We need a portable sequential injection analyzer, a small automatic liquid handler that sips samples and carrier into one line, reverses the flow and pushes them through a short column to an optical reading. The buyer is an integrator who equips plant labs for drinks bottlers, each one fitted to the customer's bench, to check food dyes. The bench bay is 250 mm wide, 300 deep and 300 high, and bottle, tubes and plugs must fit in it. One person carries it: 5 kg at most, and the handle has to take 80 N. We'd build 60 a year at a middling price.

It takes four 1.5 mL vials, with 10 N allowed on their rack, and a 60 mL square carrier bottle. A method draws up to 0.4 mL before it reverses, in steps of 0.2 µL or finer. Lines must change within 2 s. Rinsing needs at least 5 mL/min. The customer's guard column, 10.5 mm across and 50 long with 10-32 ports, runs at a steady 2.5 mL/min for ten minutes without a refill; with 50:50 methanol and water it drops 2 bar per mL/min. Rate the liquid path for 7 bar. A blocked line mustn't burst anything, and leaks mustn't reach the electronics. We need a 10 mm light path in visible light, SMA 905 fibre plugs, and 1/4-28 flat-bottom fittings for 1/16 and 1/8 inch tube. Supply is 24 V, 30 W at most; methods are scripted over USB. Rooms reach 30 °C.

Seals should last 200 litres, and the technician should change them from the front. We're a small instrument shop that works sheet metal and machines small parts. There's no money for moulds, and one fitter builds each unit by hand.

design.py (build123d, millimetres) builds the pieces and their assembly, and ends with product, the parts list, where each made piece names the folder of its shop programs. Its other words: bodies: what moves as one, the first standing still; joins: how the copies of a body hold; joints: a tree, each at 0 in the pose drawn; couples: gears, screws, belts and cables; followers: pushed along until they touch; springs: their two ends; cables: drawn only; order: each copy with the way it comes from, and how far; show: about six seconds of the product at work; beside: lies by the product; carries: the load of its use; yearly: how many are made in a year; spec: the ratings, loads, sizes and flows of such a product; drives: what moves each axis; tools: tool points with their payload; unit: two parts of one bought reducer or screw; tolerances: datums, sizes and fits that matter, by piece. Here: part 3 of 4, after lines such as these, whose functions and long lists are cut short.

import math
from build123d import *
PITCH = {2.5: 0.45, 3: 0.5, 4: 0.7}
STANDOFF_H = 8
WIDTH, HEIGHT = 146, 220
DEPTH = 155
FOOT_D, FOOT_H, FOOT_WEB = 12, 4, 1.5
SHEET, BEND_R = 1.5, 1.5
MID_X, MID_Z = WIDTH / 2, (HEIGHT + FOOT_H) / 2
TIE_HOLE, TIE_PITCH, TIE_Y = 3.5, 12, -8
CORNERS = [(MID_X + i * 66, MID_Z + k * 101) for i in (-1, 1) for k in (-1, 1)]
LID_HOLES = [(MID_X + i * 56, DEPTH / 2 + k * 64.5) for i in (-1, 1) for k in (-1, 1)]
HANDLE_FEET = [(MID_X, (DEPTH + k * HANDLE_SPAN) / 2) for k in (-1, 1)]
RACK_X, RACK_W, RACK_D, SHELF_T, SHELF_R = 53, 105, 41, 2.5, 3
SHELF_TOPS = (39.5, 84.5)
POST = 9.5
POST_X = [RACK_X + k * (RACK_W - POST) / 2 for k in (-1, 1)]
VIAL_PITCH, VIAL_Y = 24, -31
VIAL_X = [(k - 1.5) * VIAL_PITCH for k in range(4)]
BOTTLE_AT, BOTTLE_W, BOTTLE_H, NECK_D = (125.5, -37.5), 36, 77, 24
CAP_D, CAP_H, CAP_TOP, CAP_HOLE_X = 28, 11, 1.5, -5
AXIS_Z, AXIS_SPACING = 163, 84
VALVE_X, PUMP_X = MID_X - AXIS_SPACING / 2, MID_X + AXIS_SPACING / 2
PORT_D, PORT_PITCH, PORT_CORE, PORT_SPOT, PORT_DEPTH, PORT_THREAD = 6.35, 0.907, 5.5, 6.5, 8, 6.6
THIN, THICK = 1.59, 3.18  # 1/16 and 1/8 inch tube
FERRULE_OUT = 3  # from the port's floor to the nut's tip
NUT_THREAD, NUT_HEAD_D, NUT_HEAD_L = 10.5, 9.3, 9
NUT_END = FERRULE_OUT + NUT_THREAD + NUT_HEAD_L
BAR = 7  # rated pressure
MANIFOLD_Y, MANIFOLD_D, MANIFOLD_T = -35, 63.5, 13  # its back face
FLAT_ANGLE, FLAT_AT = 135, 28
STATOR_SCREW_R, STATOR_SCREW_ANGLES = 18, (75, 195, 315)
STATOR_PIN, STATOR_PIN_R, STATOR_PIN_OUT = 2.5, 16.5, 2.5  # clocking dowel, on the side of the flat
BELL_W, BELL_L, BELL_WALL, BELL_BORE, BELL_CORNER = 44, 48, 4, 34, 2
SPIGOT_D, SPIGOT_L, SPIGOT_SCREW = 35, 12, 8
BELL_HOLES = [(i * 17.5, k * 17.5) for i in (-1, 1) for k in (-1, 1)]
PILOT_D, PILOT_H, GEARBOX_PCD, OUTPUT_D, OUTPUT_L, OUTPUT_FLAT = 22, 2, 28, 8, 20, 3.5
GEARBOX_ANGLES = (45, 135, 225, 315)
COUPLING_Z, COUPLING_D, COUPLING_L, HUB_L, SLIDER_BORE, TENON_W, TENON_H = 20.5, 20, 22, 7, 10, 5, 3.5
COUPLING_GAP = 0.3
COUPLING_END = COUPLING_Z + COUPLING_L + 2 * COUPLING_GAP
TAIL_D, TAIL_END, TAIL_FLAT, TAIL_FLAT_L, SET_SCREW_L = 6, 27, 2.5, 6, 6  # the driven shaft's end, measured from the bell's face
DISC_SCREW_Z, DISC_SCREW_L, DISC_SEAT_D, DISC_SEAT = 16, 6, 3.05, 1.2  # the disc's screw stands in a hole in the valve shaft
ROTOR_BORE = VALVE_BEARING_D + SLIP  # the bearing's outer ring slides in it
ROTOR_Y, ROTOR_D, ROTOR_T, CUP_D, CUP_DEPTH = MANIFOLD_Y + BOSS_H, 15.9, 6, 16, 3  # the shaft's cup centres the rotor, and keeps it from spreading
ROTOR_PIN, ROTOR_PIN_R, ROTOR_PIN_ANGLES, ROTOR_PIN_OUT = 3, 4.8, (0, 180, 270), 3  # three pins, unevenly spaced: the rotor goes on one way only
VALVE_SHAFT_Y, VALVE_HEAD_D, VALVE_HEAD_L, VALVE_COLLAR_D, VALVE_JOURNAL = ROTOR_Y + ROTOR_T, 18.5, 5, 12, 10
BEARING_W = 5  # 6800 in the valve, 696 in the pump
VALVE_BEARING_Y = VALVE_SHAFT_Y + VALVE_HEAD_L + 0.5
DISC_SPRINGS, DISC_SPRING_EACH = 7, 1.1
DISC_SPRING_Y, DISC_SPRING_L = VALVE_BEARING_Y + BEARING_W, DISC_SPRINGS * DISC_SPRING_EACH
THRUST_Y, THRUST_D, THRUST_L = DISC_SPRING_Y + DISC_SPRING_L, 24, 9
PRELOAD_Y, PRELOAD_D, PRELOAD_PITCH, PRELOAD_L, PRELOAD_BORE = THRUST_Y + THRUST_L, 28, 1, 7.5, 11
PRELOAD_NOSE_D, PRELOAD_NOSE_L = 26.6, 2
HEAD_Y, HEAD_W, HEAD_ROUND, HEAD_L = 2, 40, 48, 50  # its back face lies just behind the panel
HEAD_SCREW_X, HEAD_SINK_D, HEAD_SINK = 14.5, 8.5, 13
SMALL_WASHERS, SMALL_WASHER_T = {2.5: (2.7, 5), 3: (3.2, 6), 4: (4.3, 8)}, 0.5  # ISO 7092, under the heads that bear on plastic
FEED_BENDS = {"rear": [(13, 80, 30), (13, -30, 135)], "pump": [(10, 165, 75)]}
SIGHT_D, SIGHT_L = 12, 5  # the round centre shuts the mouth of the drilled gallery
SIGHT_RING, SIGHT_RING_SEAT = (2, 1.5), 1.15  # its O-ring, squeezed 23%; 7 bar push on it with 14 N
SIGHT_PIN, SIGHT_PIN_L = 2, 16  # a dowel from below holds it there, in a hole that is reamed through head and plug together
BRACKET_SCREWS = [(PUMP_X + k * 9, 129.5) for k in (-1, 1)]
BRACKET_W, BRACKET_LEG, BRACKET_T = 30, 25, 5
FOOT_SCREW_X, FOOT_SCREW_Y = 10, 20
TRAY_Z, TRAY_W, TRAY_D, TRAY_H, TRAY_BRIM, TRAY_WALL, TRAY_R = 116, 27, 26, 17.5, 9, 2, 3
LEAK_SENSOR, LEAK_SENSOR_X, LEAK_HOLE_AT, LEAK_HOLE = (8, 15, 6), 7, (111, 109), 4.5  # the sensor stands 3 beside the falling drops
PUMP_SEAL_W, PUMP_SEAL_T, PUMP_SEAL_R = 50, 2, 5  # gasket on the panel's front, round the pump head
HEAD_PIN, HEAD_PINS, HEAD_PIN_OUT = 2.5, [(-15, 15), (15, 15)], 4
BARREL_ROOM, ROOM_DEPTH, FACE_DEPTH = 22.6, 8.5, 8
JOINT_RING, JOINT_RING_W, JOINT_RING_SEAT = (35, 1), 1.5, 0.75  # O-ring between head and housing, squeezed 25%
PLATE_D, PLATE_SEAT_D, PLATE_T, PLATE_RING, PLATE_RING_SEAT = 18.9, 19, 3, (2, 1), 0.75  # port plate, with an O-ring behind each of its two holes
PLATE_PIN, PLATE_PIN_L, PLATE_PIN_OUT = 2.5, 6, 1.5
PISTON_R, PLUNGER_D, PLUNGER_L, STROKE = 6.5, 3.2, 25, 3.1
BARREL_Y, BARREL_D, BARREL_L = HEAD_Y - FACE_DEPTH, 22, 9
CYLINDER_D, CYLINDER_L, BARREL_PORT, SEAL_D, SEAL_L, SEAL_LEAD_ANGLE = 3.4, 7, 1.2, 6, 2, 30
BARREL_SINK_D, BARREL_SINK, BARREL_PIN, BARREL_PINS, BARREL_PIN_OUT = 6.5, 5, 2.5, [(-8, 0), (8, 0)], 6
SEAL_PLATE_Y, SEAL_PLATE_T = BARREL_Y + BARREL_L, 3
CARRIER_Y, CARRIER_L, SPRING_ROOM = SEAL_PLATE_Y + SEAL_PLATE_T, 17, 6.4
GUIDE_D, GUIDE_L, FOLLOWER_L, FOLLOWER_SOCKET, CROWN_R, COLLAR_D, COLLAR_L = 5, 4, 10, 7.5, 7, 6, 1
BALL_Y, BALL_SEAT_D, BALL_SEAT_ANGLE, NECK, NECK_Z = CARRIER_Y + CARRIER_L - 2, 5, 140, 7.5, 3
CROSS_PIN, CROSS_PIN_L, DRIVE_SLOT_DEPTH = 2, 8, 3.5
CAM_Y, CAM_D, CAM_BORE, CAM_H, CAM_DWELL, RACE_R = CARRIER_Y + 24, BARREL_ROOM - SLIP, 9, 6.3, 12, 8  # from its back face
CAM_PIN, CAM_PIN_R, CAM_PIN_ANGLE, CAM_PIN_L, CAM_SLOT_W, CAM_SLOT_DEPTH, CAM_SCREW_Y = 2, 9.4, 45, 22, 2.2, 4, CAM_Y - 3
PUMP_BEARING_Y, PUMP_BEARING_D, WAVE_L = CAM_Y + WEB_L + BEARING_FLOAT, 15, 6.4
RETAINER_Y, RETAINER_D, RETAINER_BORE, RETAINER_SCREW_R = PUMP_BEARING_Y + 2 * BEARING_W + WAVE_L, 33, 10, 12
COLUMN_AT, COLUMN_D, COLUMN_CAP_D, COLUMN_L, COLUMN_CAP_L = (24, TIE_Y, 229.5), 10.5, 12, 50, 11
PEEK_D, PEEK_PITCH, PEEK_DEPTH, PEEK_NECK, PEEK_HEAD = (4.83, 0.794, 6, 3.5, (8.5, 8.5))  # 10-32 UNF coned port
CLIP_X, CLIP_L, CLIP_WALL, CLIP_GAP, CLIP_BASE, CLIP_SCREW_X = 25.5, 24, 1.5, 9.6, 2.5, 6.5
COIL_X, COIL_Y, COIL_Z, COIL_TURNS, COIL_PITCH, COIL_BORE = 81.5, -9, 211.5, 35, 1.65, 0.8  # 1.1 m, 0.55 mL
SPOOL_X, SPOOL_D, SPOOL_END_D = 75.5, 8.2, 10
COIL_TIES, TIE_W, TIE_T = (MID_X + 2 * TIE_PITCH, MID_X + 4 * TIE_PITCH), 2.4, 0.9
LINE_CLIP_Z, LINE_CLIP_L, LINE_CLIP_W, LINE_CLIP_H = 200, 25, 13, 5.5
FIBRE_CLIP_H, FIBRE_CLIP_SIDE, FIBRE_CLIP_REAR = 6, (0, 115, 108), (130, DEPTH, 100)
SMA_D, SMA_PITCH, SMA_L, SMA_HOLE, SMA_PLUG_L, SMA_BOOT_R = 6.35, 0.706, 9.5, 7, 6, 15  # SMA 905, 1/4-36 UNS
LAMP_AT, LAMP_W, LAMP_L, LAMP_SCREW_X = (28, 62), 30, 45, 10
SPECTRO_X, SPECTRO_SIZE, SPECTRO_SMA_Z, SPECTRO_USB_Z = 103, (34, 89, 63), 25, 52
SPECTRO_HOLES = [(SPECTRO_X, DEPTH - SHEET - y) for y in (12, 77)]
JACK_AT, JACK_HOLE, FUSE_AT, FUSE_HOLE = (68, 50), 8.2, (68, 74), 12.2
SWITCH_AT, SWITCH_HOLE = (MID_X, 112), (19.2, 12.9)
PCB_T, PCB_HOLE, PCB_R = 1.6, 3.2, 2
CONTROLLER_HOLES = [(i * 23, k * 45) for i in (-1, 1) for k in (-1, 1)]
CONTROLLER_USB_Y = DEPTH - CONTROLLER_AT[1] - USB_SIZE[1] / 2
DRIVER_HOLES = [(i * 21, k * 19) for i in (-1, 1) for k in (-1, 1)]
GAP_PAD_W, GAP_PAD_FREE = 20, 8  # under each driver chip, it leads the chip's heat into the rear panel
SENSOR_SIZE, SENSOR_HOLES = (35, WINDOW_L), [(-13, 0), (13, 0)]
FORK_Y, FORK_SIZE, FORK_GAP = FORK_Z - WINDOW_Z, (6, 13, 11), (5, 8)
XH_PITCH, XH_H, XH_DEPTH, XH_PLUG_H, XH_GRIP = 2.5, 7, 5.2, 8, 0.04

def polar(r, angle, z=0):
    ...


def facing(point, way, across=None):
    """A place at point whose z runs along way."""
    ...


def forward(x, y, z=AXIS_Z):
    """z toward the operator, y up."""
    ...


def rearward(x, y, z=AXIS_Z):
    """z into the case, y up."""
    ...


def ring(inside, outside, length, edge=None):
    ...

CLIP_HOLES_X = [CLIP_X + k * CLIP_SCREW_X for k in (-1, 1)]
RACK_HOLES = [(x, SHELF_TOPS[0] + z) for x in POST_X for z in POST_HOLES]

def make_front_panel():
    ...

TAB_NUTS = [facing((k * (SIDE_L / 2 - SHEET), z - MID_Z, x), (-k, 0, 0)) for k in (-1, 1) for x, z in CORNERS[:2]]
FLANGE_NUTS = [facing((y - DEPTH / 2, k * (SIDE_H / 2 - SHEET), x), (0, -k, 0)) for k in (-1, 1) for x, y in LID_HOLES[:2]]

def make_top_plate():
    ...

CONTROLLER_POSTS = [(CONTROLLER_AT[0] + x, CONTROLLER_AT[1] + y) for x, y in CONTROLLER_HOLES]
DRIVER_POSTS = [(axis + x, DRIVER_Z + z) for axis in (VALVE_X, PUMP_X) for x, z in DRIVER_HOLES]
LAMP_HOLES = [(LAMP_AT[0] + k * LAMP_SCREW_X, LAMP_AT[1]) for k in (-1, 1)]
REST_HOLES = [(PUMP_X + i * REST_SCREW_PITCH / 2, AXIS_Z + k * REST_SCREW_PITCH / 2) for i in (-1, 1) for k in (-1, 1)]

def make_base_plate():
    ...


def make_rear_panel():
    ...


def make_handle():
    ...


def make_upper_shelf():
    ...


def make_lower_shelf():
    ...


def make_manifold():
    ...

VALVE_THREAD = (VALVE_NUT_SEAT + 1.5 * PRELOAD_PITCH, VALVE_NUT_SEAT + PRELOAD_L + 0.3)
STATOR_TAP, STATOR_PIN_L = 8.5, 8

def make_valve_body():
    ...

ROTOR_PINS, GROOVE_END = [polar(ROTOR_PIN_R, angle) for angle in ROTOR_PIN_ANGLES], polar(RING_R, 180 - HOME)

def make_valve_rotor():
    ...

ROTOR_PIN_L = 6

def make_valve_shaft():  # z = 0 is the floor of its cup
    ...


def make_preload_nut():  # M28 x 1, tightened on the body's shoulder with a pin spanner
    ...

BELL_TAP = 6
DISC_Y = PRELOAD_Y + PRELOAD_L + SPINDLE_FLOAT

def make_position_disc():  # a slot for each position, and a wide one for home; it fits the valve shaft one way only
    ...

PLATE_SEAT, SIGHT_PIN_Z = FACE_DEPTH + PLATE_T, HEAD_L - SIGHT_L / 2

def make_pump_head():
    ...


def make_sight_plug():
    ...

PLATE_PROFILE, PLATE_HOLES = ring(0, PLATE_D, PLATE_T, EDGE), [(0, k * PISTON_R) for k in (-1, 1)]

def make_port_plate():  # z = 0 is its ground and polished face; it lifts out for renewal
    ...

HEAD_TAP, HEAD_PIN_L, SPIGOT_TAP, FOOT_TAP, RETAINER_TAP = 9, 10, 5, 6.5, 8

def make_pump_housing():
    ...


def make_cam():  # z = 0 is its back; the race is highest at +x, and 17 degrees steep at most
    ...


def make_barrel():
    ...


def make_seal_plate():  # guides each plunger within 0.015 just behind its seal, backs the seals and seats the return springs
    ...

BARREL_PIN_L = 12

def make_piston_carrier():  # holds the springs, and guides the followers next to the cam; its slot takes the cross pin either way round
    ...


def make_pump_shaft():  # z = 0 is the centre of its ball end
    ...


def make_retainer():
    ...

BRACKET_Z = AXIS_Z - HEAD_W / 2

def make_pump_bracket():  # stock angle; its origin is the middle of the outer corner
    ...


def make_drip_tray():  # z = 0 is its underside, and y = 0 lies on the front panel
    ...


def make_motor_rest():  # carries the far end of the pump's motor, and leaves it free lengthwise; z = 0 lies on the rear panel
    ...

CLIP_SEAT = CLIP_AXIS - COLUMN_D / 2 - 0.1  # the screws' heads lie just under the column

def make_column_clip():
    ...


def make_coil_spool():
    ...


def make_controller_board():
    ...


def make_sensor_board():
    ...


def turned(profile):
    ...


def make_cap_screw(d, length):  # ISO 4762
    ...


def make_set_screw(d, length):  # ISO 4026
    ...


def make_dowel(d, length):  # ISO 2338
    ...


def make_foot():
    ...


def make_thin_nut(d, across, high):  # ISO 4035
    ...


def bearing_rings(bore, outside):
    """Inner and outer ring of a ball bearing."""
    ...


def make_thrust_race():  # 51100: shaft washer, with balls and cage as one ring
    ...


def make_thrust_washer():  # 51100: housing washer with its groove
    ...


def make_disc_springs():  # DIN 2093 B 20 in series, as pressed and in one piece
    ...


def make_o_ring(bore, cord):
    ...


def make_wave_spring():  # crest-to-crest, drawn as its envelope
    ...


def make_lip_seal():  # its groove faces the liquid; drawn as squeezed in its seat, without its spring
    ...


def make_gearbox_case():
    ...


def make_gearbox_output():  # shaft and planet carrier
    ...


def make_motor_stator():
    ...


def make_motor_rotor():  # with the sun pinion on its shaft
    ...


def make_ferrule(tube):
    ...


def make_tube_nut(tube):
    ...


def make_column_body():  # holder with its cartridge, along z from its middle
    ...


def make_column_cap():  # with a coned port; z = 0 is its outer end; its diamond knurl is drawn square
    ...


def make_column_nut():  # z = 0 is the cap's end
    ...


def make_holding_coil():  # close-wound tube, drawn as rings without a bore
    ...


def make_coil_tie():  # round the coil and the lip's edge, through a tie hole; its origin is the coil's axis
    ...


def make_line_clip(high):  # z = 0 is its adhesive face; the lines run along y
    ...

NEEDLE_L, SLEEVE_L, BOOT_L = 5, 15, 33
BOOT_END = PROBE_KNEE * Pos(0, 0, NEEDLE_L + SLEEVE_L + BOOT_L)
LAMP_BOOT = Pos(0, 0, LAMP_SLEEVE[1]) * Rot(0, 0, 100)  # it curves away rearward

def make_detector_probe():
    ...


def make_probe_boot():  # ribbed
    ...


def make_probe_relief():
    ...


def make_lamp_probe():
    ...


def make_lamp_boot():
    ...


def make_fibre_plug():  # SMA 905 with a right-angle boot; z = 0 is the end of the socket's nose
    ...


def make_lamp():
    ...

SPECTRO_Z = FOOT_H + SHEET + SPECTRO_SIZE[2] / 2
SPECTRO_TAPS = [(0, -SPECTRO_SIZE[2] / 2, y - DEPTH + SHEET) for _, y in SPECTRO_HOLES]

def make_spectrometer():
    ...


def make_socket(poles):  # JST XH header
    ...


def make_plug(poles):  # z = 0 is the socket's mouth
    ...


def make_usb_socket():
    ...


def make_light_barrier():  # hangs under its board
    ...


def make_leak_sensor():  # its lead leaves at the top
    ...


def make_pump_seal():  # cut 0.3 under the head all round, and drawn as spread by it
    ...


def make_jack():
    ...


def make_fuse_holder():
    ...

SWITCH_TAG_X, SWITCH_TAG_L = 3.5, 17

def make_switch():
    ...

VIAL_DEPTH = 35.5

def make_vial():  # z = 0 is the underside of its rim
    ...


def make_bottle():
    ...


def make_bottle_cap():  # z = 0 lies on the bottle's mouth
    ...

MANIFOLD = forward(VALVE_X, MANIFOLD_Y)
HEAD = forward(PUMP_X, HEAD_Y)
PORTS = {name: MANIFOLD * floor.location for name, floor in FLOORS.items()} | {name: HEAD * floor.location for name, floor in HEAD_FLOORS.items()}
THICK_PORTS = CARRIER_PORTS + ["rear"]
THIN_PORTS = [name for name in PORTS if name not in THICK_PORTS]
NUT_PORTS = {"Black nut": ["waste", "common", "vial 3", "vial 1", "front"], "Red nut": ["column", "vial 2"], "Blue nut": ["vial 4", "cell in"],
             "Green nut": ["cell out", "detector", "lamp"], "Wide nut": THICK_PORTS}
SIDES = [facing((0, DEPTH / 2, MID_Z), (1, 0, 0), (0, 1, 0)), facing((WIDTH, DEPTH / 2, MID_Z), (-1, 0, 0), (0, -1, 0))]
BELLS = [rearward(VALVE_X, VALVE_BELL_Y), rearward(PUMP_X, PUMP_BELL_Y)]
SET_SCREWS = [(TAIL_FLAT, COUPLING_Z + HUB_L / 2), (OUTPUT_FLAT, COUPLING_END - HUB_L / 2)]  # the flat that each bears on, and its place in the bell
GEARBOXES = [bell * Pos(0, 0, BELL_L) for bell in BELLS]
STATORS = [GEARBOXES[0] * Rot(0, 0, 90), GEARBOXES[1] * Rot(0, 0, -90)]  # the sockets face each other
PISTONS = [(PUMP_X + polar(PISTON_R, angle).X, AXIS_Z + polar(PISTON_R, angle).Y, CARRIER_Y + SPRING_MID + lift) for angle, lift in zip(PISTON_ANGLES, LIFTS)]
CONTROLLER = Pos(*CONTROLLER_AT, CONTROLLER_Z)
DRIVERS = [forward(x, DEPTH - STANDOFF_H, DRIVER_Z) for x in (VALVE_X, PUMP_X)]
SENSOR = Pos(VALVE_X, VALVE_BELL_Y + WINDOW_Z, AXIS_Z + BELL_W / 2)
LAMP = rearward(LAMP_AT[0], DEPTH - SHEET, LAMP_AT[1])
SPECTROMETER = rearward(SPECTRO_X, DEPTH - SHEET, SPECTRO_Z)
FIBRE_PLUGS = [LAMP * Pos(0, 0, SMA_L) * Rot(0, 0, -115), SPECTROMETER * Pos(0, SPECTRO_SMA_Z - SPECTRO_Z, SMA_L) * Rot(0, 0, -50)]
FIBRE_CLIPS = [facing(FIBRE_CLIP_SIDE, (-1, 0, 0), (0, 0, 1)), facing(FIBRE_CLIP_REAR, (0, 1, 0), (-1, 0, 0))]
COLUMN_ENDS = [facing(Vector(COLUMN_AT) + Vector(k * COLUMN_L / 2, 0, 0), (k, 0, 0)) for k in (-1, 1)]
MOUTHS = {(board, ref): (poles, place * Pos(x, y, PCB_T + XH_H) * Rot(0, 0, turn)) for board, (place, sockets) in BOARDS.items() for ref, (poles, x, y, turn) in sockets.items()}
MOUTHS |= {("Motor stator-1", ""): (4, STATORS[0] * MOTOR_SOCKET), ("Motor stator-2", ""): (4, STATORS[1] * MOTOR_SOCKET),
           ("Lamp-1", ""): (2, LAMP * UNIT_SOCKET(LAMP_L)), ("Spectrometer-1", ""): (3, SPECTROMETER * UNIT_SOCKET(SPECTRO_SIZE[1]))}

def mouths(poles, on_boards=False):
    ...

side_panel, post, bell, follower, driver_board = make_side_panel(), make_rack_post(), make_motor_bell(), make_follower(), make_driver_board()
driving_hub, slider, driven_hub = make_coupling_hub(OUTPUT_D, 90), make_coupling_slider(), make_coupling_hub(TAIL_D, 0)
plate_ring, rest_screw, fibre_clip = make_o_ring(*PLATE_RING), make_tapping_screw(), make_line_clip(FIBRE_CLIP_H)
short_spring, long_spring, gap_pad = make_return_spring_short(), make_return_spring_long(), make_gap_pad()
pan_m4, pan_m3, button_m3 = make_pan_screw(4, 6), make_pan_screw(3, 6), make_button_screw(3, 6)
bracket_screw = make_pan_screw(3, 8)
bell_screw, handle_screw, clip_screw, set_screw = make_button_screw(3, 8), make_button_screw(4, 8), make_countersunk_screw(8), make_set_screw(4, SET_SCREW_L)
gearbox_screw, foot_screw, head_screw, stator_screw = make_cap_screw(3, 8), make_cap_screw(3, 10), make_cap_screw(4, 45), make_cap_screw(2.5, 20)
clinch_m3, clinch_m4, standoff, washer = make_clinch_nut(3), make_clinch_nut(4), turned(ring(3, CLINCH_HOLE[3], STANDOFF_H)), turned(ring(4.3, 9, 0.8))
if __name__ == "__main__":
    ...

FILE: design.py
    foot, small_washer = make_foot(), {d: turned(ring(*sizes, SMALL_WASHER_T)) for d, sizes in SMALL_WASHERS.items()}
    rotor_pin, barrel_pin, head_pin = make_dowel(ROTOR_PIN, ROTOR_PIN_L), make_dowel(BARREL_PIN, BARREL_PIN_L), make_dowel(HEAD_PIN, HEAD_PIN_L)
    valve_inner, valve_outer = bearing_rings(VALVE_JOURNAL, ROTOR_BORE)
    pump_inner, pump_outer = bearing_rings(TAIL_D, PUMP_BEARING_D)
    gearbox_case, gearbox_output, motor_stator, motor_rotor = make_gearbox_case(), make_gearbox_output(), make_motor_stator(), make_motor_rotor()
    plunger, lip_seal = make_dowel(PLUNGER_D, PLUNGER_L), make_lip_seal()
    ferrule, wide_ferrule, tube_nut, wide_nut = make_ferrule(THIN), make_ferrule(THICK), make_tube_nut(THIN), make_tube_nut(THICK)
    column_cap, column_nut, coil_tie, fibre_plug, vial = make_column_cap(), make_column_nut(), make_coil_tie(), make_fibre_plug(), make_vial()
    socket, plug = {n: make_socket(n) for n in (2, 3, 4, 6)}, {n: make_plug(n) for n in (2, 3, 4, 6)}
    vials = [Pos(RACK_X + x, VIAL_Y, SHELF_TOPS[1]) for x in VIAL_X]
    on_valve = lambda y: rearward(VALVE_X, y)
    on_pump = lambda y: rearward(PUMP_X, y)
    header = lambda key: MOUTHS[key][1] * Pos(0, 0, -XH_H)

    assembly = Compound(children=[
        # case
        Pos(0, 0, FOOT_H) * make_base_plate(),  # Base plate-1
        *[Pos(x, y, FOOT_H) * foot for x, y in LID_HOLES],  # Foot
        *[side * side_panel for side in SIDES],  # Side panel
        *[side * seat * clinch_m4 for side in SIDES for seat in TAB_NUTS],  # Tab nut
        *[side * seat * clinch_m3 for side in SIDES for seat in FLANGE_NUTS],  # Flange nut
        forward(0, SHEET, 0) * make_front_panel(),  # Front panel-1
        *[facing((x, TIE_Y, HEIGHT - SHEET), (0, 0, -1)) * clinch_m3 for x in CLIP_HOLES_X],  # Lip nut
        forward(0, DEPTH, 0) * make_rear_panel(),  # Rear panel-1
        Pos(0, 0, HEIGHT - SHEET) * make_top_plate(),  # Top plate-1
        *[forward(x, 0, z) * pan_m4 for x, z in CORNERS],  # Front screw
        *[rearward(x, DEPTH, z) * pan_m4 for x, z in CORNERS],  # Rear screw
        *[Pos(x, y, HEIGHT) * button_m3 for x, y in LID_HOLES],  # Top screw
        *[facing((x, y, FOOT_H - FOOT_WEB), (0, 0, -1)) * bell_screw for x, y in LID_HOLES],  # Base screw
        Pos(MID_X, DEPTH / 2, HEIGHT) * make_handle(),  # Handle-1
        *[facing((x, y, HEIGHT - SHEET), (0, 0, -1)) * washer for x, y in HANDLE_FEET],  # Handle washer
        *[facing((x, y, HEIGHT - SHEET - 0.8), (0, 0, -1)) * handle_screw for x, y in HANDLE_FEET],  # Handle screw
        # rack
        Pos(RACK_X, 0, SHELF_TOPS[0] - SHELF_T) * make_lower_shelf(),  # Lower shelf-1
        Pos(RACK_X, 0, SHELF_TOPS[1] - SHELF_T) * make_upper_shelf(),  # Upper shelf-1
        *[Pos(x, -POST / 2, SHELF_TOPS[0]) * post for x in POST_X],  # Rack post
        *[rearward(x, SHEET, z) * pan_m3 for x, z in RACK_HOLES],  # Rack screw
        vials[0] * vial,  # Pink vial-1
        *[vials[k] * vial for k in (1, 3)],  # Green vial
        vials[2] * Rot(0, 0, 60) * vial,  # Yellow vial-1
        Pos(*BOTTLE_AT, 0) * make_bottle(),  # Bottle-1
        Pos(*BOTTLE_AT, BOTTLE_H) * make_bottle_cap(),  # Bottle cap-1
        # valve
        MANIFOLD * make_manifold(),  # Manifold-1
        *[MANIFOLD * Pos(polar(STATOR_SCREW_R, angle, MANIFOLD_T)) * small_washer[2.5] for angle in STATOR_SCREW_ANGLES],  # Manifold washer
        *[MANIFOLD * Pos(polar(STATOR_SCREW_R, angle, MANIFOLD_T + SMALL_WASHER_T)) * stator_screw for angle in STATOR_SCREW_ANGLES],  # Manifold screw
        MANIFOLD * Pos(polar(STATOR_PIN_R, FLAT_ANGLE, STATOR_PIN_OUT - STATOR_PIN_L)) * make_dowel(STATOR_PIN, STATOR_PIN_L),  # Manifold pin-1
        rearward(VALVE_X, MANIFOLD_Y) * make_valve_body(),  # Valve body-1
        on_valve(ROTOR_Y) * make_valve_rotor(),  # Valve rotor-1
        on_valve(VALVE_SHAFT_Y) * make_valve_shaft(),  # Valve shaft-1
        *[on_valve(VALVE_SHAFT_Y - ROTOR_PIN_OUT) * Pos(pin) * rotor_pin for pin in ROTOR_PINS],  # Rotor pin
        on_valve(VALVE_BEARING_Y) * valve_inner,  # Valve bearing inner-1
        on_valve(VALVE_BEARING_Y) * valve_outer,  # Valve bearing outer-1
        on_valve(DISC_SPRING_Y) * make_disc_springs(),  # Disc springs-1
        on_valve(THRUST_Y) * make_thrust_race(),  # Thrust race-1
        on_valve(THRUST_Y) * make_thrust_washer(),  # Thrust washer-1
        rearward(VALVE_X, PRELOAD_Y) * make_preload_nut(),  # Preload nut-1
        on_valve(DISC_Y) * make_position_disc(),  # Position disc-1
        BELLS[0] * facing((0, VALVE_JOURNAL / 2 - DISC_SEAT + DISC_SCREW_L, DISC_SCREW_Z), (0, 1, 0)) * make_set_screw(3, DISC_SCREW_L),  # Disc screw-1
        *[forward(VALVE_X + x, 0, AXIS_Z + z) * pan_m3 for x, z in BELL_HOLES],  # Valve screw
        # drives: 1 is the valve's, 2 the pump's
        *[place * bell for place in BELLS],  # Motor bell
        *[place * facing((0, k * BELL_W / 2, SPIGOT_SCREW), (0, k, 0)) * bell_screw for place in BELLS for k in (-1, 1)],  # Bell screw
        *[place * gearbox_case for place in GEARBOXES],  # Gearbox case
        *[place * gearbox_output for place in GEARBOXES],  # Gearbox output
        *[place * motor_stator for place in STATORS],  # Motor stator
        *[place * motor_rotor for place in GEARBOXES],  # Motor rotor
        *[place * facing(polar(GEARBOX_PCD / 2, angle, -BELL_WALL), (0, 0, -1)) * gearbox_screw for place in GEARBOXES for angle in GEARBOX_ANGLES],  # Gearbox screw
        *[place * Pos(0, 0, COUPLING_END) * Rot(0, 180, 0) * driving_hub for place in BELLS],  # Coupling
        *[place * Pos(0, 0, COUPLING_Z + HUB_L + COUPLING_GAP) * slider for place in BELLS],  # Coupling slider
        *[place * Pos(0, 0, COUPLING_Z) * driven_hub for place in BELLS],  # Coupling hub
        *[place * facing((0, flat + SET_SCREW_L, z), (0, 1, 0)) * set_screw for place in BELLS for flat, z in SET_SCREWS],  # Set screw
        # pump
        HEAD * make_pump_head(),  # Pump head-1
        HEAD * Pos(0, 0, HEAD_L - SIGHT_L) * make_sight_plug(),  # Sight plug-1
        HEAD * Pos(0, 0, HEAD_L - SIGHT_L + SIGHT_RING_SEAT / 2) * make_o_ring(*SIGHT_RING),  # Plug O-ring-1
        HEAD * facing((0, -HEAD_W / 2, SIGHT_PIN_Z), (0, 1, 0)) * make_dowel(SIGHT_PIN, SIGHT_PIN_L),  # Plug pin-1
        HEAD * Pos(0, 0, FACE_DEPTH) * make_port_plate(),  # Port plate-1
        *[HEAD * Pos(x, y, PLATE_SEAT - PLATE_RING_SEAT / 2) * plate_ring for x, y in PLATE_HOLES],  # Plate O-ring
        HEAD * Pos(PISTON_R, 0, PLATE_SEAT - PLATE_PIN_OUT) * make_dowel(PLATE_PIN, PLATE_PIN_L),  # Plate pin-1
        *[HEAD * Pos(k * HEAD_SCREW_X, 0, HEAD_L - HEAD_SINK) * small_washer[4] for k in (-1, 1)],  # Head washer
        *[HEAD * Pos(k * HEAD_SCREW_X, 0, HEAD_L - HEAD_SINK + SMALL_WASHER_T) * head_screw for k in (-1, 1)],  # Head screw
        *[HEAD * Pos(x, y, HEAD_PIN_OUT - HEAD_PIN_L) * head_pin for x, y in HEAD_PINS],  # Head pin
        on_pump(HEAD_Y) * make_pump_housing(),  # Pump housing-1
        on_pump(HEAD_Y + JOINT_RING_SEAT / 2) * make_o_ring(*JOINT_RING),  # Head O-ring-1
        forward(PUMP_X, CAM_Y) * make_cam(),  # Cam-1
        forward(PUMP_X, RETAINER_Y - 0.5) * Pos(polar(CAM_PIN_R, CAM_PIN_ANGLE)) * make_dowel(CAM_PIN, CAM_PIN_L),  # Cam pin-1
        facing((PUMP_X + CAM_D / 2 + 8, CAM_SCREW_Y, AXIS_Z), (1, 0, 0)) * make_set_screw(3, 8),  # Cam screw-1
        on_pump(BARREL_Y) * make_barrel(),  # Barrel-1
        forward(PUMP_X, BARREL_Y + BARREL_SINK) * small_washer[3],  # Barrel washer-1
        forward(PUMP_X, BARREL_Y + BARREL_SINK - SMALL_WASHER_T) * make_cap_screw(3, 12),  # Barrel screw-1
        *[on_pump(CARRIER_Y - BARREL_PIN_OUT) * Pos(x, y) * barrel_pin for x, y in BARREL_PINS],  # Barrel pin
        *[rearward(x, SEAL_PLATE_Y - SEAL_L, z) * lip_seal for x, z, _ in PISTONS],  # Lip seal
        on_pump(SEAL_PLATE_Y) * make_seal_plate(),  # Seal plate-1
        on_pump(CARRIER_Y) * make_piston_carrier(),  # Piston carrier-1

        on_pump(BALL_Y) * make_pump_shaft(),  # Pump shaft-1
        facing((PUMP_X - CROSS_PIN_L / 2, BALL_Y, AXIS_Z), (1, 0, 0)) * make_dowel(CROSS_PIN, CROSS_PIN_L),  # Cross pin-1
        *[rearward(x, y, z) * follower for x, z, y in PISTONS],  # Follower
        *[rearward(x, y + FOLLOWER_SOCKET - PLUNGER_L, z) * plunger for x, z, y in PISTONS],  # Plunger
        *[rearward(x, CARRIER_Y, z) * short_spring for x, z, _ in PISTONS if x > PUMP_X],  # Return spring short
        *[rearward(x, CARRIER_Y, z) * long_spring for x, z, _ in PISTONS if x < PUMP_X],  # Return spring long
        *[on_pump(PUMP_BEARING_Y + k * BEARING_W) * pump_inner for k in (0, 1)],  # Pump bearing inner
        *[on_pump(PUMP_BEARING_Y + k * BEARING_W) * pump_outer for k in (0, 1)],  # Pump bearing outer
        on_pump(RETAINER_Y - WAVE_L) * make_wave_spring(),  # Wave spring-1
        on_pump(RETAINER_Y) * make_retainer(),  # Retainer-1
        *[rearward(PUMP_X + k * RETAINER_SCREW_R, RETAINER_Y + SHEET) * bell_screw for k in (-1, 1)],  # Retainer screw
        Pos(PUMP_X, SHEET, BRACKET_Z) * make_pump_bracket(),  # Pump bracket-1
        *[facing((PUMP_X + k * FOOT_SCREW_X, FOOT_SCREW_Y, BRACKET_Z - BRACKET_T), (0, 0, -1)) * foot_screw for k in (-1, 1)],  # Housing screw
        *[forward(x, -TRAY_WALL, z) * bracket_screw for x, z in BRACKET_SCREWS],  # Bracket screw
        Pos(PUMP_X, 0, TRAY_Z) * make_drip_tray(),  # Drip tray-1
        Pos(PUMP_X + LEAK_SENSOR_X, -TRAY_D / 2, TRAY_Z + TRAY_WALL) * make_leak_sensor(),  # Leak sensor-1
        forward(PUMP_X, 0) * make_pump_seal(),  # Pump seal-1
        forward(PUMP_X, DEPTH - SHEET) * make_motor_rest(),  # Motor rest-1
        *[rearward(x, DEPTH, z) * rest_screw for x, z in REST_HOLES],  # Rest screw
        # fittings, column and coil
        *[PORTS[name] * ferrule for name in THIN_PORTS],  # Ferrule
        *[PORTS[name] * wide_ferrule for name in THICK_PORTS],  # Wide ferrule
        *[PORTS[name] * tube_nut for name in NUT_PORTS["Black nut"]],  # Black nut
        *[PORTS[name] * tube_nut for name in NUT_PORTS["Red nut"]],  # Red nut
        *[PORTS[name] * tube_nut for name in NUT_PORTS["Blue nut"]],  # Blue nut
        *[PORTS[name] * tube_nut for name in NUT_PORTS["Green nut"]],  # Green nut
        *[PORTS[name] * wide_nut for name in NUT_PORTS["Wide nut"]],  # Wide nut
        Pos(CLIP_X, TIE_Y, HEIGHT) * make_column_clip(),  # Column clip-1
        *[Pos(x, TIE_Y, HEIGHT + CLIP_SEAT) * clip_screw for x in CLIP_HOLES_X],  # Clip screw
        facing(COLUMN_AT, (1, 0, 0)) * make_column_body(),  # Column-1
        *[end * column_cap for end in COLUMN_ENDS],  # Column cap
        *[end * column_nut for end in COLUMN_ENDS],  # Column nut
        facing((SPOOL_X, COIL_Y, COIL_Z), (1, 0, 0)) * make_coil_spool(),  # Coil spool-1
        facing((WIDTH, COIL_Y, COIL_Z), (1, 0, 0)) * bell_screw,  # Spool screw-1
        facing((COIL_X, COIL_Y, COIL_Z), (1, 0, 0)) * make_holding_coil(),  # Holding coil-1
        *[facing((x, COIL_Y, COIL_Z), (1, 0, 0), (0, 1, 0)) * coil_tie for x in COIL_TIES],  # Coil tie
        facing((0, TIE_Y, LINE_CLIP_Z), (-1, 0, 0), (0, 1, 0)) * make_line_clip(LINE_CLIP_H),  # Line clip-1
        # optics
        PORTS["detector"] * make_detector_probe(),  # Detector probe-1
        PORTS["detector"] * BOOT_END * Pos(0, 0, -BOOT_L) * make_probe_boot(),  # Detector probe boot-1
        PORTS["detector"] * BOOT_END * make_probe_relief(),  # Detector probe sleeve-1
        PORTS["lamp"] * make_lamp_probe(),  # Lamp probe-1
        PORTS["lamp"] * LAMP_BOOT * make_lamp_boot(),  # Lamp probe boot-1
        *[place * fibre_plug for place in FIBRE_PLUGS],  # Fibre plug
        *[place * fibre_clip for place in FIBRE_CLIPS],  # Fibre clip
        LAMP * make_lamp(),  # Lamp-1
        *[rearward(x, DEPTH, z) * button_m3 for x, z in LAMP_HOLES],  # Lamp screw
        SPECTROMETER * make_spectrometer(),  # Spectrometer-1
        *[facing((x, y, FOOT_H), (0, 0, -1)) * button_m3 for x, y in SPECTRO_HOLES],  # Spectrometer screw
        # electrics
        CONTROLLER * make_controller_board(),  # Controller board-1
        *[place * driver_board for place in DRIVERS],  # Driver board
        *[place * Pos(0, 0, SHEET - STANDOFF_H) * gap_pad for place in DRIVERS],  # Thermal pad
        SENSOR * make_sensor_board(),  # Sensor board-1
        *[Pos(x, y, FOOT_H) * standoff for x, y in CONTROLLER_POSTS],  # Base standoff
        *[forward(x, DEPTH, z) * standoff for x, z in DRIVER_POSTS],  # Rear standoff
        *[CONTROLLER * Pos(x, y, PCB_T) * pan_m3 for x, y in CONTROLLER_HOLES],  # Controller screw
        *[place * Pos(x, y, PCB_T) * pan_m3 for place in DRIVERS for x, y in DRIVER_HOLES],  # Driver screw
        *[SENSOR * Pos(x, y, PCB_T) * pan_m3 for x, y in SENSOR_HOLES],  # Sensor screw
        SENSOR * Pos(0, FORK_Y, 0) * make_light_barrier(),  # Light barrier-1
        CONTROLLER * Pos(0, CONTROLLER_USB_Y, PCB_T) * make_usb_socket(),  # USB socket-1
        *[header(key) * socket[2] for key in mouths(2, True)],  # Socket XH2
        *[header(key) * socket[3] for key in mouths(3, True)],  # Socket XH3
        *[header(key) * socket[4] for key in mouths(4, True)],  # Socket XH4
        *[header(key) * socket[6] for key in mouths(6, True)],  # Socket XH6
        *[MOUTHS[key][1] * plug[2] for key in mouths(2)],  # Plug XH2
        *[MOUTHS[key][1] * plug[3] for key in mouths(3)],  # Plug XH3
        *[MOUTHS[key][1] * plug[4] for key in mouths(4)],  # Plug XH4
        *[MOUTHS[key][1] * plug[6] for key in mouths(6)],  # Plug XH6
        rearward(JACK_AT[0], DEPTH, JACK_AT[1]) * make_jack(),  # Power jack-1
        forward(JACK_AT[0], DEPTH - SHEET, JACK_AT[1]) * make_thin_nut(8, 13, 4),  # Jack nut-1
        rearward(FUSE_AT[0], DEPTH, FUSE_AT[1]) * make_fuse_holder(),  # Fuse holder-1
        forward(FUSE_AT[0], DEPTH - SHEET, FUSE_AT[1]) * make_thin_nut(12, 18, 6),  # Fuse nut-1
        rearward(SWITCH_AT[0], DEPTH, SWITCH_AT[1]) * make_switch(),  # Power switch-1
    ])


# ================================================================ the product
def copies(name, *numbers):
    return [f"{name}-{k}" for k in numbers]


def several(name, count):
    return copies(name, *range(1, count + 1))


def made(name, material, finish, **more):
    return {name: {"folder": name.lower().replace(" ", "_"), "material": material, "finish": finish, **more}}


def bought(what, finish=None, material=None, grams=None, **more):
    return {"bought": what, **{key: value for key, value in (("finish", finish), ("material", material), ("grams", grams)) if value}, **more}


def thread(male, d, pitch, start, end):
    return {"male": male, "d": d, "pitch": pitch, "from": list(start), "to": list(end)}


def way(place, sign=1):
    return [round(sign * v, 6) for v in Plane(place).z_dir]


def put(names, direction=None, travel=30, **more):
    return {"put": [names] if isinstance(names, str) else names, **({"from": list(direction), "travel": travel} if direction else {}), **more}


def group(name, *steps):
    return {"group": name, "steps": list(steps)}


def end_of(place, z, leaving=True):
    """A cable's end on the axis of place."""
    return ((place * Pos(0, 0, z)).position, Vector(way(place, 1 if leaving else -1)))


def cable(d, finish, *stations):
    """A smooth run through points; a station with a direction of its own is (point, direction)."""
    points = [Vector(s[0] if len(s) == 2 else s) for s in stations]
    through = []
    for k, station in enumerate(stations):
        heading = Vector(station[1]) if len(station) == 2 else (points[k + 1] - points[k]).normalized() + (points[k] - points[k - 1]).normalized()
        through.append(["frame", [round(v, 2) for v in points[k]], [round(v, 3) for v in heading.normalized()]])
    return {"d": d, "finish": finish, "through": through}


def out_of(name):
    """A tube from its port's floor to the end of its nut."""
    return end_of(PORTS[name], 0), end_of(PORTS[name], NUT_END + 0.5)


def backward(stations):
    return [(point, -heading) for point, heading in reversed(stations)]


def into(name):
    return backward(out_of(name))


def bends_from(name, step=15):
    """The feed tube from its port's floor through its bends."""
    place = PORTS[name] * Pos(0, 0, NUT_END)
    stations = [end_of(PORTS[name], 0), end_of(place, 0)]
    for radius, twist, angle in FEED_BENDS[name]:
        place *= Rot(0, 0, twist)
        for _ in range(angle // step):
            place *= Pos(-radius, 0, 0) * Rot(0, -step, 0) * Pos(radius, 0, 0)
            stations.append(end_of(place, 0))
    return stations


def through_clip(place, heading):
    middle = (place * Pos(0, 0, FIBRE_CLIP_H / 2)).position
    return [(middle + Vector(heading) * k * LINE_CLIP_L / 2, heading) for k in (-1, 1)]


def into_vial(k):
    x = RACK_X + VIAL_X[k]
    return ((x, VIAL_Y, SHELF_TOPS[1] + 2.5), DOWNWARD), ((x, VIAL_Y, SHELF_TOPS[1] - VIAL_DEPTH + 3), DOWNWARD)


def lead(d, finish, start, *points, end):
    """A lead from one plug to another."""
    top = XH_PLUG_H - XH_DEPTH
    return cable(d, finish, end_of(MOUTHS[start][1], top), *points, end_of(MOUTHS[end][1], top, False))


UPWARD, DOWNWARD, FRONT, REAR, LEFT, RIGHT = (0, 0, 1), (0, 0, -1), (0, -1, 0), (0, 1, 0), (-1, 0, 0), (1, 0, 0)
STEEL, ALUMINIUM, BLUE = "stainless steel", "aluminium", "#35506b paint"
TUBE, BLUE_TUBE, ORANGE_TUBE = "#e8e6e2 plastic", "#8fa9d6 plastic", "#e08a3c plastic"
GEAR_MOTOR = "NEMA 17 stepper motor 1.8 deg 1.5 A 0.36 N m with 5:1 planetary gearbox"
NUT = "flangeless nut 1/4-28 for 1/16 inch tube"
NUT_THREADS = [thread(True, PORT_D, PORT_PITCH, (0, 0, FERRULE_OUT), (0, 0, FERRULE_OUT + NUT_THREAD))]
VIAL = "microcentrifuge vial 1.5 mL, lid pierced"
COLUMN = "guard column holder with 10 x 4.6 mm monolithic cartridge"
LAMP_PROBE = "fibre probe, 0.8 mm bundle of 50 um glass fibres, 1/16 inch tip"
DETECTOR_PROBE = LAMP_PROBE + ", armoured"
OLDHAM = "Oldham coupling 20 x 22, bores 6 and 8, through-bored slider, 1.7 N m"
THRUST = "thrust ball bearing 51100"
C = "Controller board-1"
PLUGS = {key: f"Plug XH{n}-{mouths(n).index(key) + 1}" for key, (n, _) in MOUTHS.items()}
SOCKETS = {key: f"Socket XH{n}-{mouths(n, True).index(key) + 1}" for key, (n, _) in MOUTHS.items() if key[1]}
FERRULES = dict(zip(THIN_PORTS, several("Ferrule", len(THIN_PORTS)))) | dict(zip(THICK_PORTS, several("Wide ferrule", len(THICK_PORTS))))
NUTS = {name: f"{nut}-{k + 1}" for nut, names in NUT_PORTS.items() for k, name in enumerate(names)}
VIALS = ["Pink vial-1", "Green vial-1", "Yellow vial-1", "Green vial-2"]
SPRINGS = ["Return spring short-1", "Return spring long-1", "Return spring long-2", "Return spring short-2"]
DETECTOR = ["Detector probe-1", "Detector probe boot-1", "Detector probe sleeve-1"]
SWITCH_TAGS = [(SWITCH_AT[0] + k * SWITCH_TAG_X, DEPTH - SWITCH_TAG_L, SWITCH_AT[1]) for k in (-1, 1)]
FAR_PLUGS, GANGWAY = [(C, "J2"), (C, "J4"), (C, "J5"), ("Lamp-1", "")], Vector(60, 40, 50)  # these come in from the open right side, in front of the spectrometer
LOCKED = {"Barrel screw-1": "Piston carrier-1", "Disc screw-1": "Position disc-1", "Cam screw-1": "Pump housing-1",
          **dict(zip(several("Set screw", 4), ("Coupling hub-1", "Coupling-1", "Coupling hub-2", "Coupling-2"))), **{f"Gearbox screw-{k + 1}": f"Gearbox case-{k // 4 + 1}" for k in range(8)}}
COUPLINGS = [[f"{name}-{n}" for name in ("Coupling", "Coupling slider", "Coupling hub")] for n in (1, 2)]
CAP_HOLE = (BOTTLE_AT[0] + CAP_HOLE_X, BOTTLE_AT[1])


def flow(start, end, **valve):
    inside = lambda name: [round(v, 2) for v in (PORTS[name] * Pos(0, 0, -0.2)).position]
    return {"of": "water", "bar": BAR, "in": inside(start), "out": inside(end), "bore": 0.5, **valve}


def sockets_on(board):
    return [name for (owner, _), name in SOCKETS.items() if owner == board]


def plug_step(key):
    lift = Vector(way(MOUTHS[key][1], 18))
    if key not in FAR_PLUGS:
        return put(PLUGS[key], way(MOUTHS[key][1]), 8)
    return put(PLUGS[key], path=[list(lift), [round(v, 1) for v in GANGWAY - MOUTHS[key][1].position - lift], [100, 0, 0]])


def side_steps(k):
    nuts = [(f"Tab nut-{4 * k + i + 1}", seat) for i, seat in enumerate(TAB_NUTS)] + [(f"Flange nut-{4 * k + i + 1}", seat) for i, seat in enumerate(FLANGE_NUTS)]
    return group(f"side {k + 1}", put(f"Side panel-{k + 1}"), *(put(nut, way(SIDES[k] * seat), 10) for nut, seat in nuts))


def drive_steps(k):
    """Gear motor, bell and coupling, which is left free to slide on the gearbox's shaft."""
    n = k + 1
    return group(f"drive {n}", put([f"{name}-{n}" for name in ("Gearbox case", "Gearbox output", "Motor stator", "Motor rotor")]), put(f"Motor bell-{n}", FRONT, 60),
                 put(copies("Gearbox screw", *range(4 * k + 1, 4 * k + 5)), FRONT, 60), put(COUPLINGS[k], FRONT, 60))


def bell_steps(k):
    """The shaft's round tail enters the coupling at any angle; with its flat up, it takes its set screw through the bell's window."""
    return [put(f"@drive {k + 1}", REAR, 50), put(f"Bell screw-{2 * k + 1}", DOWNWARD, 15), put(f"Bell screw-{2 * k + 2}", UPWARD, 15), put(f"Set screw-{2 * k + 1}", UPWARD, 25)]


def gap_step(k):
    """Only with the seal loaded: the driving hub is slid up to a feeler on each side of the slider, and locked through the bell's window."""
    return put(f"Set screw-{2 * k + 2}", UPWARD, 25)


def board_steps(board, direction, *more):
    return group(board, put(board), put(sockets_on(board), direction, 15), *more)


product = {
    "name": "Portable sequential injection analyzer",
    "yearly": 60,
    "pieces": {
        **made("Front panel", "stainless steel 304", STEEL),
        **made("Side panel", "aluminium 5052-H32", BLUE),
        **made("Top plate", "aluminium 5052-H32", BLUE),
        **made("Base plate", "aluminium 5052-H32", BLUE),
        **made("Rear panel", "aluminium 5052-H32", BLUE),
        **made("Handle", "stainless steel 304", "chrome"),
        **made("Upper shelf", "stainless steel 304", STEEL),
        **made("Lower shelf", "stainless steel 304", STEEL),
        **made("Rack post", "stainless steel 304", STEEL),
        **made("Manifold", "PPSU", "clear #b03c00"),
        **made("Valve body", "stainless steel 303", STEEL, threads=[thread(False, PRELOAD_D, PRELOAD_PITCH, (0, 0, VALVE_THREAD[1]), (0, 0, VALVE_THREAD[0]))]),
        **made("Valve rotor", "PTFE", "#b9a98c plastic"),  # ordered as SEAL_GRADE, and worked like the plain grade
        **made("Valve shaft", "stainless steel 303", STEEL),
        **made("Preload nut", "brass C360", "brass", threads=[thread(True, PRELOAD_D, PRELOAD_PITCH, (0, 0, PRELOAD_NOSE_L), (0, 0, PRELOAD_L))]),
        **made("Position disc", "aluminium 6061-T6", "black anodised aluminium"),
        **made("Motor bell", "aluminium 6061-T6", ALUMINIUM),
        **made("Pump head", "PPSU", "#24130a plastic"),
        **made("Sight plug", "PPSU", "#d0741c plastic"),
        **made("Pump housing", "aluminium 6061-T6", "black anodised aluminium"),
        **made("Cam", "stainless steel 420", STEEL),  # its race is finish-milled, air-hardened and polished, since no wheel here follows it
        **made("Port plate", "stainless steel 316", STEEL),
        **made("Barrel", "PTFE", "#b9a98c plastic"),  # ordered as SEAL_GRADE, and worked like the plain grade
        **made("Seal plate", "acetal (POM)", "white plastic"),
        **made("Piston carrier", "phosphor bronze", "bronze"),
        **made("Pump shaft", "stainless steel 303", STEEL),
        **made("Follower", "stainless steel 420", STEEL),
        **made("Return spring short", "stainless steel 304", STEEL),
        **made("Return spring long", "stainless steel 304", STEEL),
        **made("Retainer", "stainless steel 304", STEEL),
        **made("Pump bracket", "aluminium 6061-T6", ALUMINIUM),
        **made("Drip tray", "aluminium 6061-T6", ALUMINIUM),
        **made("Motor rest", "PA12", "#a9aaa8 plastic"),
        **made("Column clip", "PA12", "#a9aaa8 plastic"),
        **made("Coil spool", "acetal (POM)", "#d9d2c6 plastic"),
        **made("Controller board", "FR4", "green"),
        **made("Driver board", "FR4", "green"),
        **made("Sensor board", "FR4", "green"),
        **{name: bought(what, STEEL) for what, names in {
            "ISO7045 M4x6": ["Front screw", "Rear screw"], "TAPPING 2.9x9.5": ["Rest screw"],
            "ISO7045 M3x6": ["Rack screw", "Valve screw", "Controller screw", "Driver screw", "Sensor screw"], "ISO7045 M3x8": ["Bracket screw"],
            "ISO7380 M3x6": ["Top screw", "Lamp screw", "Spectrometer screw"], "ISO7380 M3x8": ["Base screw", "Bell screw", "Retainer screw", "Spool screw"],
            "ISO7380 M4x8": ["Handle screw"], "ISO10642 M3x8": ["Clip screw"], "ISO7089 M4": ["Handle washer"],
            "ISO4762 M2.5x20": ["Manifold screw"], "ISO4762 M3x8": ["Gearbox screw"], "ISO4762 M3x10": ["Housing screw"], "ISO4762 M3x12": ["Barrel screw"],
            "ISO4762 M4x45": ["Head screw"], f"ISO4026 M4x{SET_SCREW_L}": ["Set screw"], "ISO4026 M3x8": ["Cam screw"], f"ISO4026 M3x{DISC_SCREW_L}": ["Disc screw"],
            f"ISO2338 {SIGHT_PIN}x{SIGHT_PIN_L}": ["Plug pin"], f"ISO2338 {PLATE_PIN}x{PLATE_PIN_L}": ["Plate pin"],
            f"ISO2338 {STATOR_PIN}x{STATOR_PIN_L}": ["Manifold pin"], f"ISO2338 {ROTOR_PIN}x{ROTOR_PIN_L}": ["Rotor pin"], f"ISO2338 {BARREL_PIN}x{BARREL_PIN_L}": ["Barrel pin"],
            f"ISO2338 {CAM_PIN}x{CAM_PIN_L}": ["Cam pin"], f"ISO2338 {HEAD_PIN}x{HEAD_PIN_L}": ["Head pin"], f"ISO2338 {CROSS_PIN}x{CROSS_PIN_L}": ["Cross pin"],
            "CLINCH M4": ["Tab nut"], "CLINCH M3": ["Flange nut", "Lip nut"], f"STANDOFF M3x{STANDOFF_H}": ["Base standoff", "Rear standoff"],
            "BEARING 6800": ["Valve bearing inner", "Valve bearing outer"], "BEARING 696": ["Pump bearing inner", "Pump bearing outer"],
            "ISO4035 M8x1": ["Jack nut"], "ISO4035 M12x1": ["Fuse nut"]}.items() for name in names},
        "Manifold washer": bought("small washer ISO 7092 for M2.5", STEEL, "stainless steel 304", 0.05),
        "Barrel washer": bought("small washer ISO 7092 for M3", STEEL, "stainless steel 304", 0.08),
        "Head washer": bought("small washer ISO 7092 for M4", STEEL, "stainless steel 304", 0.14),
        "Foot": bought("screw-on instrument foot 12 x 4 with a steel washer in its web", "light grey plastic", "PVC", 0.8),
        "Thrust race": bought(THRUST, STEEL, "bearing steel 100Cr6", 12),
        "Thrust washer": bought(THRUST, STEEL, "bearing steel 100Cr6", 7),
        "Disc springs": bought(f"stack of {DISC_SPRINGS} stainless disc springs DIN 2093 B 20, 460 N as fitted", STEEL, "stainless spring steel 301", 10),
        **{name: bought(f"ORING {bore}x{cord}", "black rubber", "rubber EPDM") for name, (bore, cord) in (("Plug O-ring", SIGHT_RING), ("Plate O-ring", PLATE_RING), ("Head O-ring", JOINT_RING))},
        **{name: bought(OLDHAM, ALUMINIUM, "aluminium", 6, threads=[thread(False, 4, PITCH[4], (0, COUPLING_D / 2, HUB_L / 2), (0, bore / 2, HUB_L / 2))])
           for name, bore in (("Coupling", OUTPUT_D), ("Coupling hub", TAIL_D))},
        "Coupling slider": bought(OLDHAM, "black plastic", "acetal (POM)", 2),
        "Wave spring": bought("wave spring for a 15 bore and an 11 shaft, 10 free, 70 N at 6.4", STEEL, "stainless spring steel 301", 0.5),
        "Plunger": bought(f"zirconia plunger {PLUNGER_D} x {PLUNGER_L}, ground", "white ceramic", "ceramic", 1),
        "Lip seal": bought("spring-energised PTFE lip seal 3.2 x 6 x 2", "white plastic", "PTFE", 0.1, flexible=True),
        "Gearbox case": bought(GEAR_MOTOR, STEEL, "steel", 115, threads=[thread(False, 3, 0.5, polar(GEARBOX_PCD / 2, a), polar(GEARBOX_PCD / 2, a, BELL_TAP)) for a in GEARBOX_ANGLES]),
        "Gearbox output": bought(GEAR_MOTOR, STEEL, "steel", 65),
        "Motor stator": bought(GEAR_MOTOR, "blackened steel", "steel", 220),
        "Motor rotor": bought(GEAR_MOTOR, STEEL, "steel", 60),
        "Ferrule": bought("flangeless ferrule for 1/16 inch tube", "#3c4f9e plastic", "ETFE", 0.1),
        "Wide ferrule": bought("flangeless ferrule for 1/8 inch tube", "#3c4f9e plastic", "ETFE", 0.1),
        "Black nut": bought(NUT, "black plastic", "acetal (POM)", 1.2, threads=NUT_THREADS),
        "Red nut": bought(NUT, "#e8321e plastic", "acetal (POM)", 1.2, threads=NUT_THREADS),
        "Blue nut": bought(NUT, "#a3bcd4 plastic", "acetal (POM)", 1.2, threads=NUT_THREADS),
        "Green nut": bought(NUT, "#55b070 plastic", "acetal (POM)", 1.2, threads=NUT_THREADS),
        "Wide nut": bought("flangeless nut 1/4-28 for 1/8 inch tube", "black plastic", "acetal (POM)", 1, threads=NUT_THREADS),
        "Column": bought(COLUMN, "#332d2a plastic", "PEEK", 3),
        "Column cap": bought(COLUMN, "#332d2a plastic", "PEEK", 1.4, threads=[thread(False, PEEK_D, PEEK_PITCH, (0, 0, 0), (0, 0, -PEEK_DEPTH))]),
        "Column nut": bought("finger-tight fitting 10-32 for 1/16 inch tube", "#cdb595 plastic", "PEEK", 0.8, threads=[thread(True, PEEK_D, PEEK_PITCH, (0, 0, PEEK_NECK), (0, 0, 1.5 - PEEK_DEPTH))]),
        "Holding coil": bought(f"FEP tube 1/16 inch, {COIL_BORE} bore, 1.1 m", "#ddd6cc plastic", "FEP", 3.5, flexible=True),
        "Coil tie": bought("cable tie 2.4 x 100", "#ddd6cc plastic", "PA6", 0.2, flexible=True),
        "Line clip": bought("adhesive flat cable clip 25 x 13", "#a9aaa8 plastic", "PVC", 1.3),
        "Fibre clip": bought("adhesive cable clip 25 x 13 for 3.6 mm", "#a9aaa8 plastic", "PVC", 1.3),
        "Detector probe": bought(DETECTOR_PROBE, "chrome", "stainless steel 316", 3),
        "Detector probe boot": bought(DETECTOR_PROBE, "#a8a8a2 plastic", "PVC", 2),
        "Detector probe sleeve": bought(DETECTOR_PROBE, "#d8cfbf plastic", "PVC", 1),
        "Lamp probe": bought(LAMP_PROBE, "chrome", "stainless steel 316", 2),
        "Lamp probe boot": bought(LAMP_PROBE, "white plastic", "PVC", 0.5),
        "Fibre plug": bought("SMA 905 plug with a right-angle boot, on a probe's fibre", STEEL, "stainless steel 303", 5, threads=[thread(False, SMA_D, SMA_PITCH, (0, 0, -5), (0, 0, 0))]),
        "Lamp": bought("tungsten light source module 12 V 3 W with SMA 905 socket", "black anodised aluminium", "aluminium", 80,
                       threads=[thread(True, SMA_D, SMA_PITCH, (0, 0, SMA_L), (0, 0, 2))] + [thread(False, 3, 0.5, (k * LAMP_SCREW_X, 0, 0), (k * LAMP_SCREW_X, 0, -BELL_TAP)) for k in (-1, 1)]),
        "Spectrometer": bought("miniature CCD spectrometer 350 to 1000 nm, USB 5 V 0.5 W, SMA 905 socket, trigger input", "black anodised aluminium", "aluminium", 190,
                               threads=[thread(True, SMA_D, SMA_PITCH, (0, SPECTRO_SMA_Z - SPECTRO_Z, SMA_L), (0, SPECTRO_SMA_Z - SPECTRO_Z, 2))]
                               + [thread(False, 3, 0.5, (x, y, z), (x, y + BELL_TAP, z)) for x, y, z in SPECTRO_TAPS]),
        "Thermal pad": bought(f"thermal gap pad {GAP_PAD_W} x {GAP_PAD_W} x {GAP_PAD_FREE}, 3 W/m K, Shore 00 30, neutral-curing (platinum) silicone, insulating, self-adhesive", "#8a94a0 plastic", "silicone", 9),
        "Light barrier": bought("slotted optical sensor ITR9608-F", "black plastic", "PC", 1),
        "Leak sensor": bought("optical leak sensor for water and methanol, 5 V, sealed PPSU case 8 x 15 x 6, with a 2.5 mm lead", "black plastic", "PPSU", 1),
        "Pump seal": bought(f"silicone gasket {PUMP_SEAL_W} x {PUMP_SEAL_W} x {PUMP_SEAL_T}, cut to drawing", "black rubber", "silicone", 2.3, flexible=True),
        "USB socket": bought("USB type B socket, right angle", STEEL, "brass C260", 3.5),
        **{f"Socket XH{n}": bought(f"JST XH header B{n}B-XH-A, 3 A", "white plastic", "PA6", 0.2 * n) for n in (2, 3, 4, 6)},
        **{f"Plug XH{n}": bought(f"JST XH plug XHP-{n} with crimp contacts, 3 A", "white plastic", "PA6", 0.2 * n) for n in (2, 3, 4, 6)},
        "Power jack": bought("JACK 5.5x2.1"),
        "Power switch": bought("SWITCH rocker"),
        "Fuse holder": bought("panel fuse holder 5 x 20 with fuse T 1.6 A", "black plastic", "PBT-GF30", 7, threads=[thread(True, 12, 1, (0, 0, 0), (0, 0, -10))]),
        "Pink vial": bought(VIAL, "#c48cb8 plastic", "PP", 1, prop=True),
        "Green vial": bought(VIAL, "#5cbfa0 plastic", "PP", 1, prop=True),
        "Yellow vial": bought(VIAL, "#c3bf68 plastic", "PP", 1, prop=True),
        "Bottle": bought("French square bottle 60 mL, neck 24-400", "clear", "glass", 70, threads=[thread(True, NECK_D, 3.175, (0, 0, BOTTLE_H), (0, 0, BOTTLE_H - 9))]),
        "Bottle cap": bought("screw cap 24-400, pierced", "#0f7f70 plastic", "PP", 3, threads=[thread(False, NECK_D, 3.175, (0, 0, CAP_TOP - CAP_H), (0, 0, 0))]),
    },
    "bodies": {
        "frame": [],
        "valve": ["Valve rotor-1", "Valve shaft-1", *several("Rotor pin", 3), "Valve bearing inner-1", "Disc springs-1", "Thrust race-1", "Position disc-1", "Disc screw-1",
                  *COUPLINGS[0], *copies("Set screw", 1, 2), "Gearbox output-1"],
        "valve motor": ["Motor rotor-1"],
        "barrel": ["Barrel-1", "Barrel washer-1", "Barrel screw-1", *several("Barrel pin", 2), *several("Lip seal", 4), "Seal plate-1", "Piston carrier-1", *SPRINGS,
                   "Pump shaft-1", "Cross pin-1", *several("Pump bearing inner", 2), *COUPLINGS[1], *copies("Set screw", 3, 4), "Gearbox output-2"],
        "pump motor": ["Motor rotor-2"],
        **{f"piston {k}": [f"Follower-{k}", f"Plunger-{k}"] for k in range(1, 5)},
    },
    "joins": [
        *[[f"{nut}-{k + 1}", f"Side panel-{k // 4 + 1}", "press"] for nut in ("Tab nut", "Flange nut") for k in range(8)],
        *[[name, "Front panel-1", "press"] for name in several("Lip nut", 2)],  # the hardened type, for stainless sheet
        *[[name, "Base plate-1", "press"] for name in several("Base standoff", 4)],
        *[[name, "Rear panel-1", "press"] for name in several("Rear standoff", 8)],
        *[[name, shelf_copy, "weld"] for name in several("Rack post", 2) for shelf_copy in ("Lower shelf-1", "Upper shelf-1")],  # TIG, in a jig
        *[[name, "Upper shelf-1", "rests"] for name in VIALS],
        ["Manifold pin-1", "Valve body-1", "press"], ["Valve bearing inner-1", "Valve shaft-1", "press"],  # k5 bearing seats are drawn at the nominal size
        *[[name, "Valve shaft-1", "press"] for name in several("Rotor pin", 3)],
        *[[name, "Pump shaft-1", "press"] for name in ("Cross pin-1", "Pump bearing inner-1", "Pump bearing inner-2")],
        *[[name, "Piston carrier-1", "press"] for name in several("Barrel pin", 2)],
        *[[name, "Pump head-1", "press"] for name in ("Sight plug-1", "Plug pin-1", "Plate pin-1")], ["Plug pin-1", "Sight plug-1", "press"],
        *[[name, "Pump housing-1", "press"] for name in ("Head pin-1", "Head pin-2")],
        *[[screw, into_copy, "glue"] for screw, into_copy in LOCKED.items()],  # thread locker, which a key undoes
        *[[f"Plunger-{k}", f"Follower-{k}", "glue"] for k in range(1, 5)],  # epoxy, cured in a vee jig, on the dry side of the seal
        *[[name, "Rear panel-1", "glue"] for name in several("Thermal pad", 2)],  # by its own adhesive face, a neutral silicone that comes cured; the board then presses it
        ["Fibre clip-1", "Side panel-1", "glue"], ["Fibre clip-2", "Rear panel-1", "glue"],
        ["Leak sensor-1", "Drip tray-1", "glue"], ["Pump seal-1", "Front panel-1", "glue"],  # neutral silicone
        ["Detector probe-1", FERRULES["detector"], "crimp"], ["Lamp probe-1", FERRULES["lamp"], "crimp"],  # the nut squeezes the ferrule on, and can free it
        ["Column-1", "Column clip-1", "snap"], ["Line clip-1", "Front panel-1", "glue"], ["Power switch-1", "Rear panel-1", "snap"],
        *[[name, "Holding coil-1", "tie"] for name in several("Coil tie", 2)],  # the coil itself is shut in between the spool's ends
        *[[name, board, "solder"] for (board, _), name in SOCKETS.items()], ["USB socket-1", C, "solder"], ["Light barrier-1", "Sensor board-1", "solder"],
        *[[name, SOCKETS.get(key, key[0]), "press"] for key, name in PLUGS.items()],  # friction locks, undone by hand
    ],
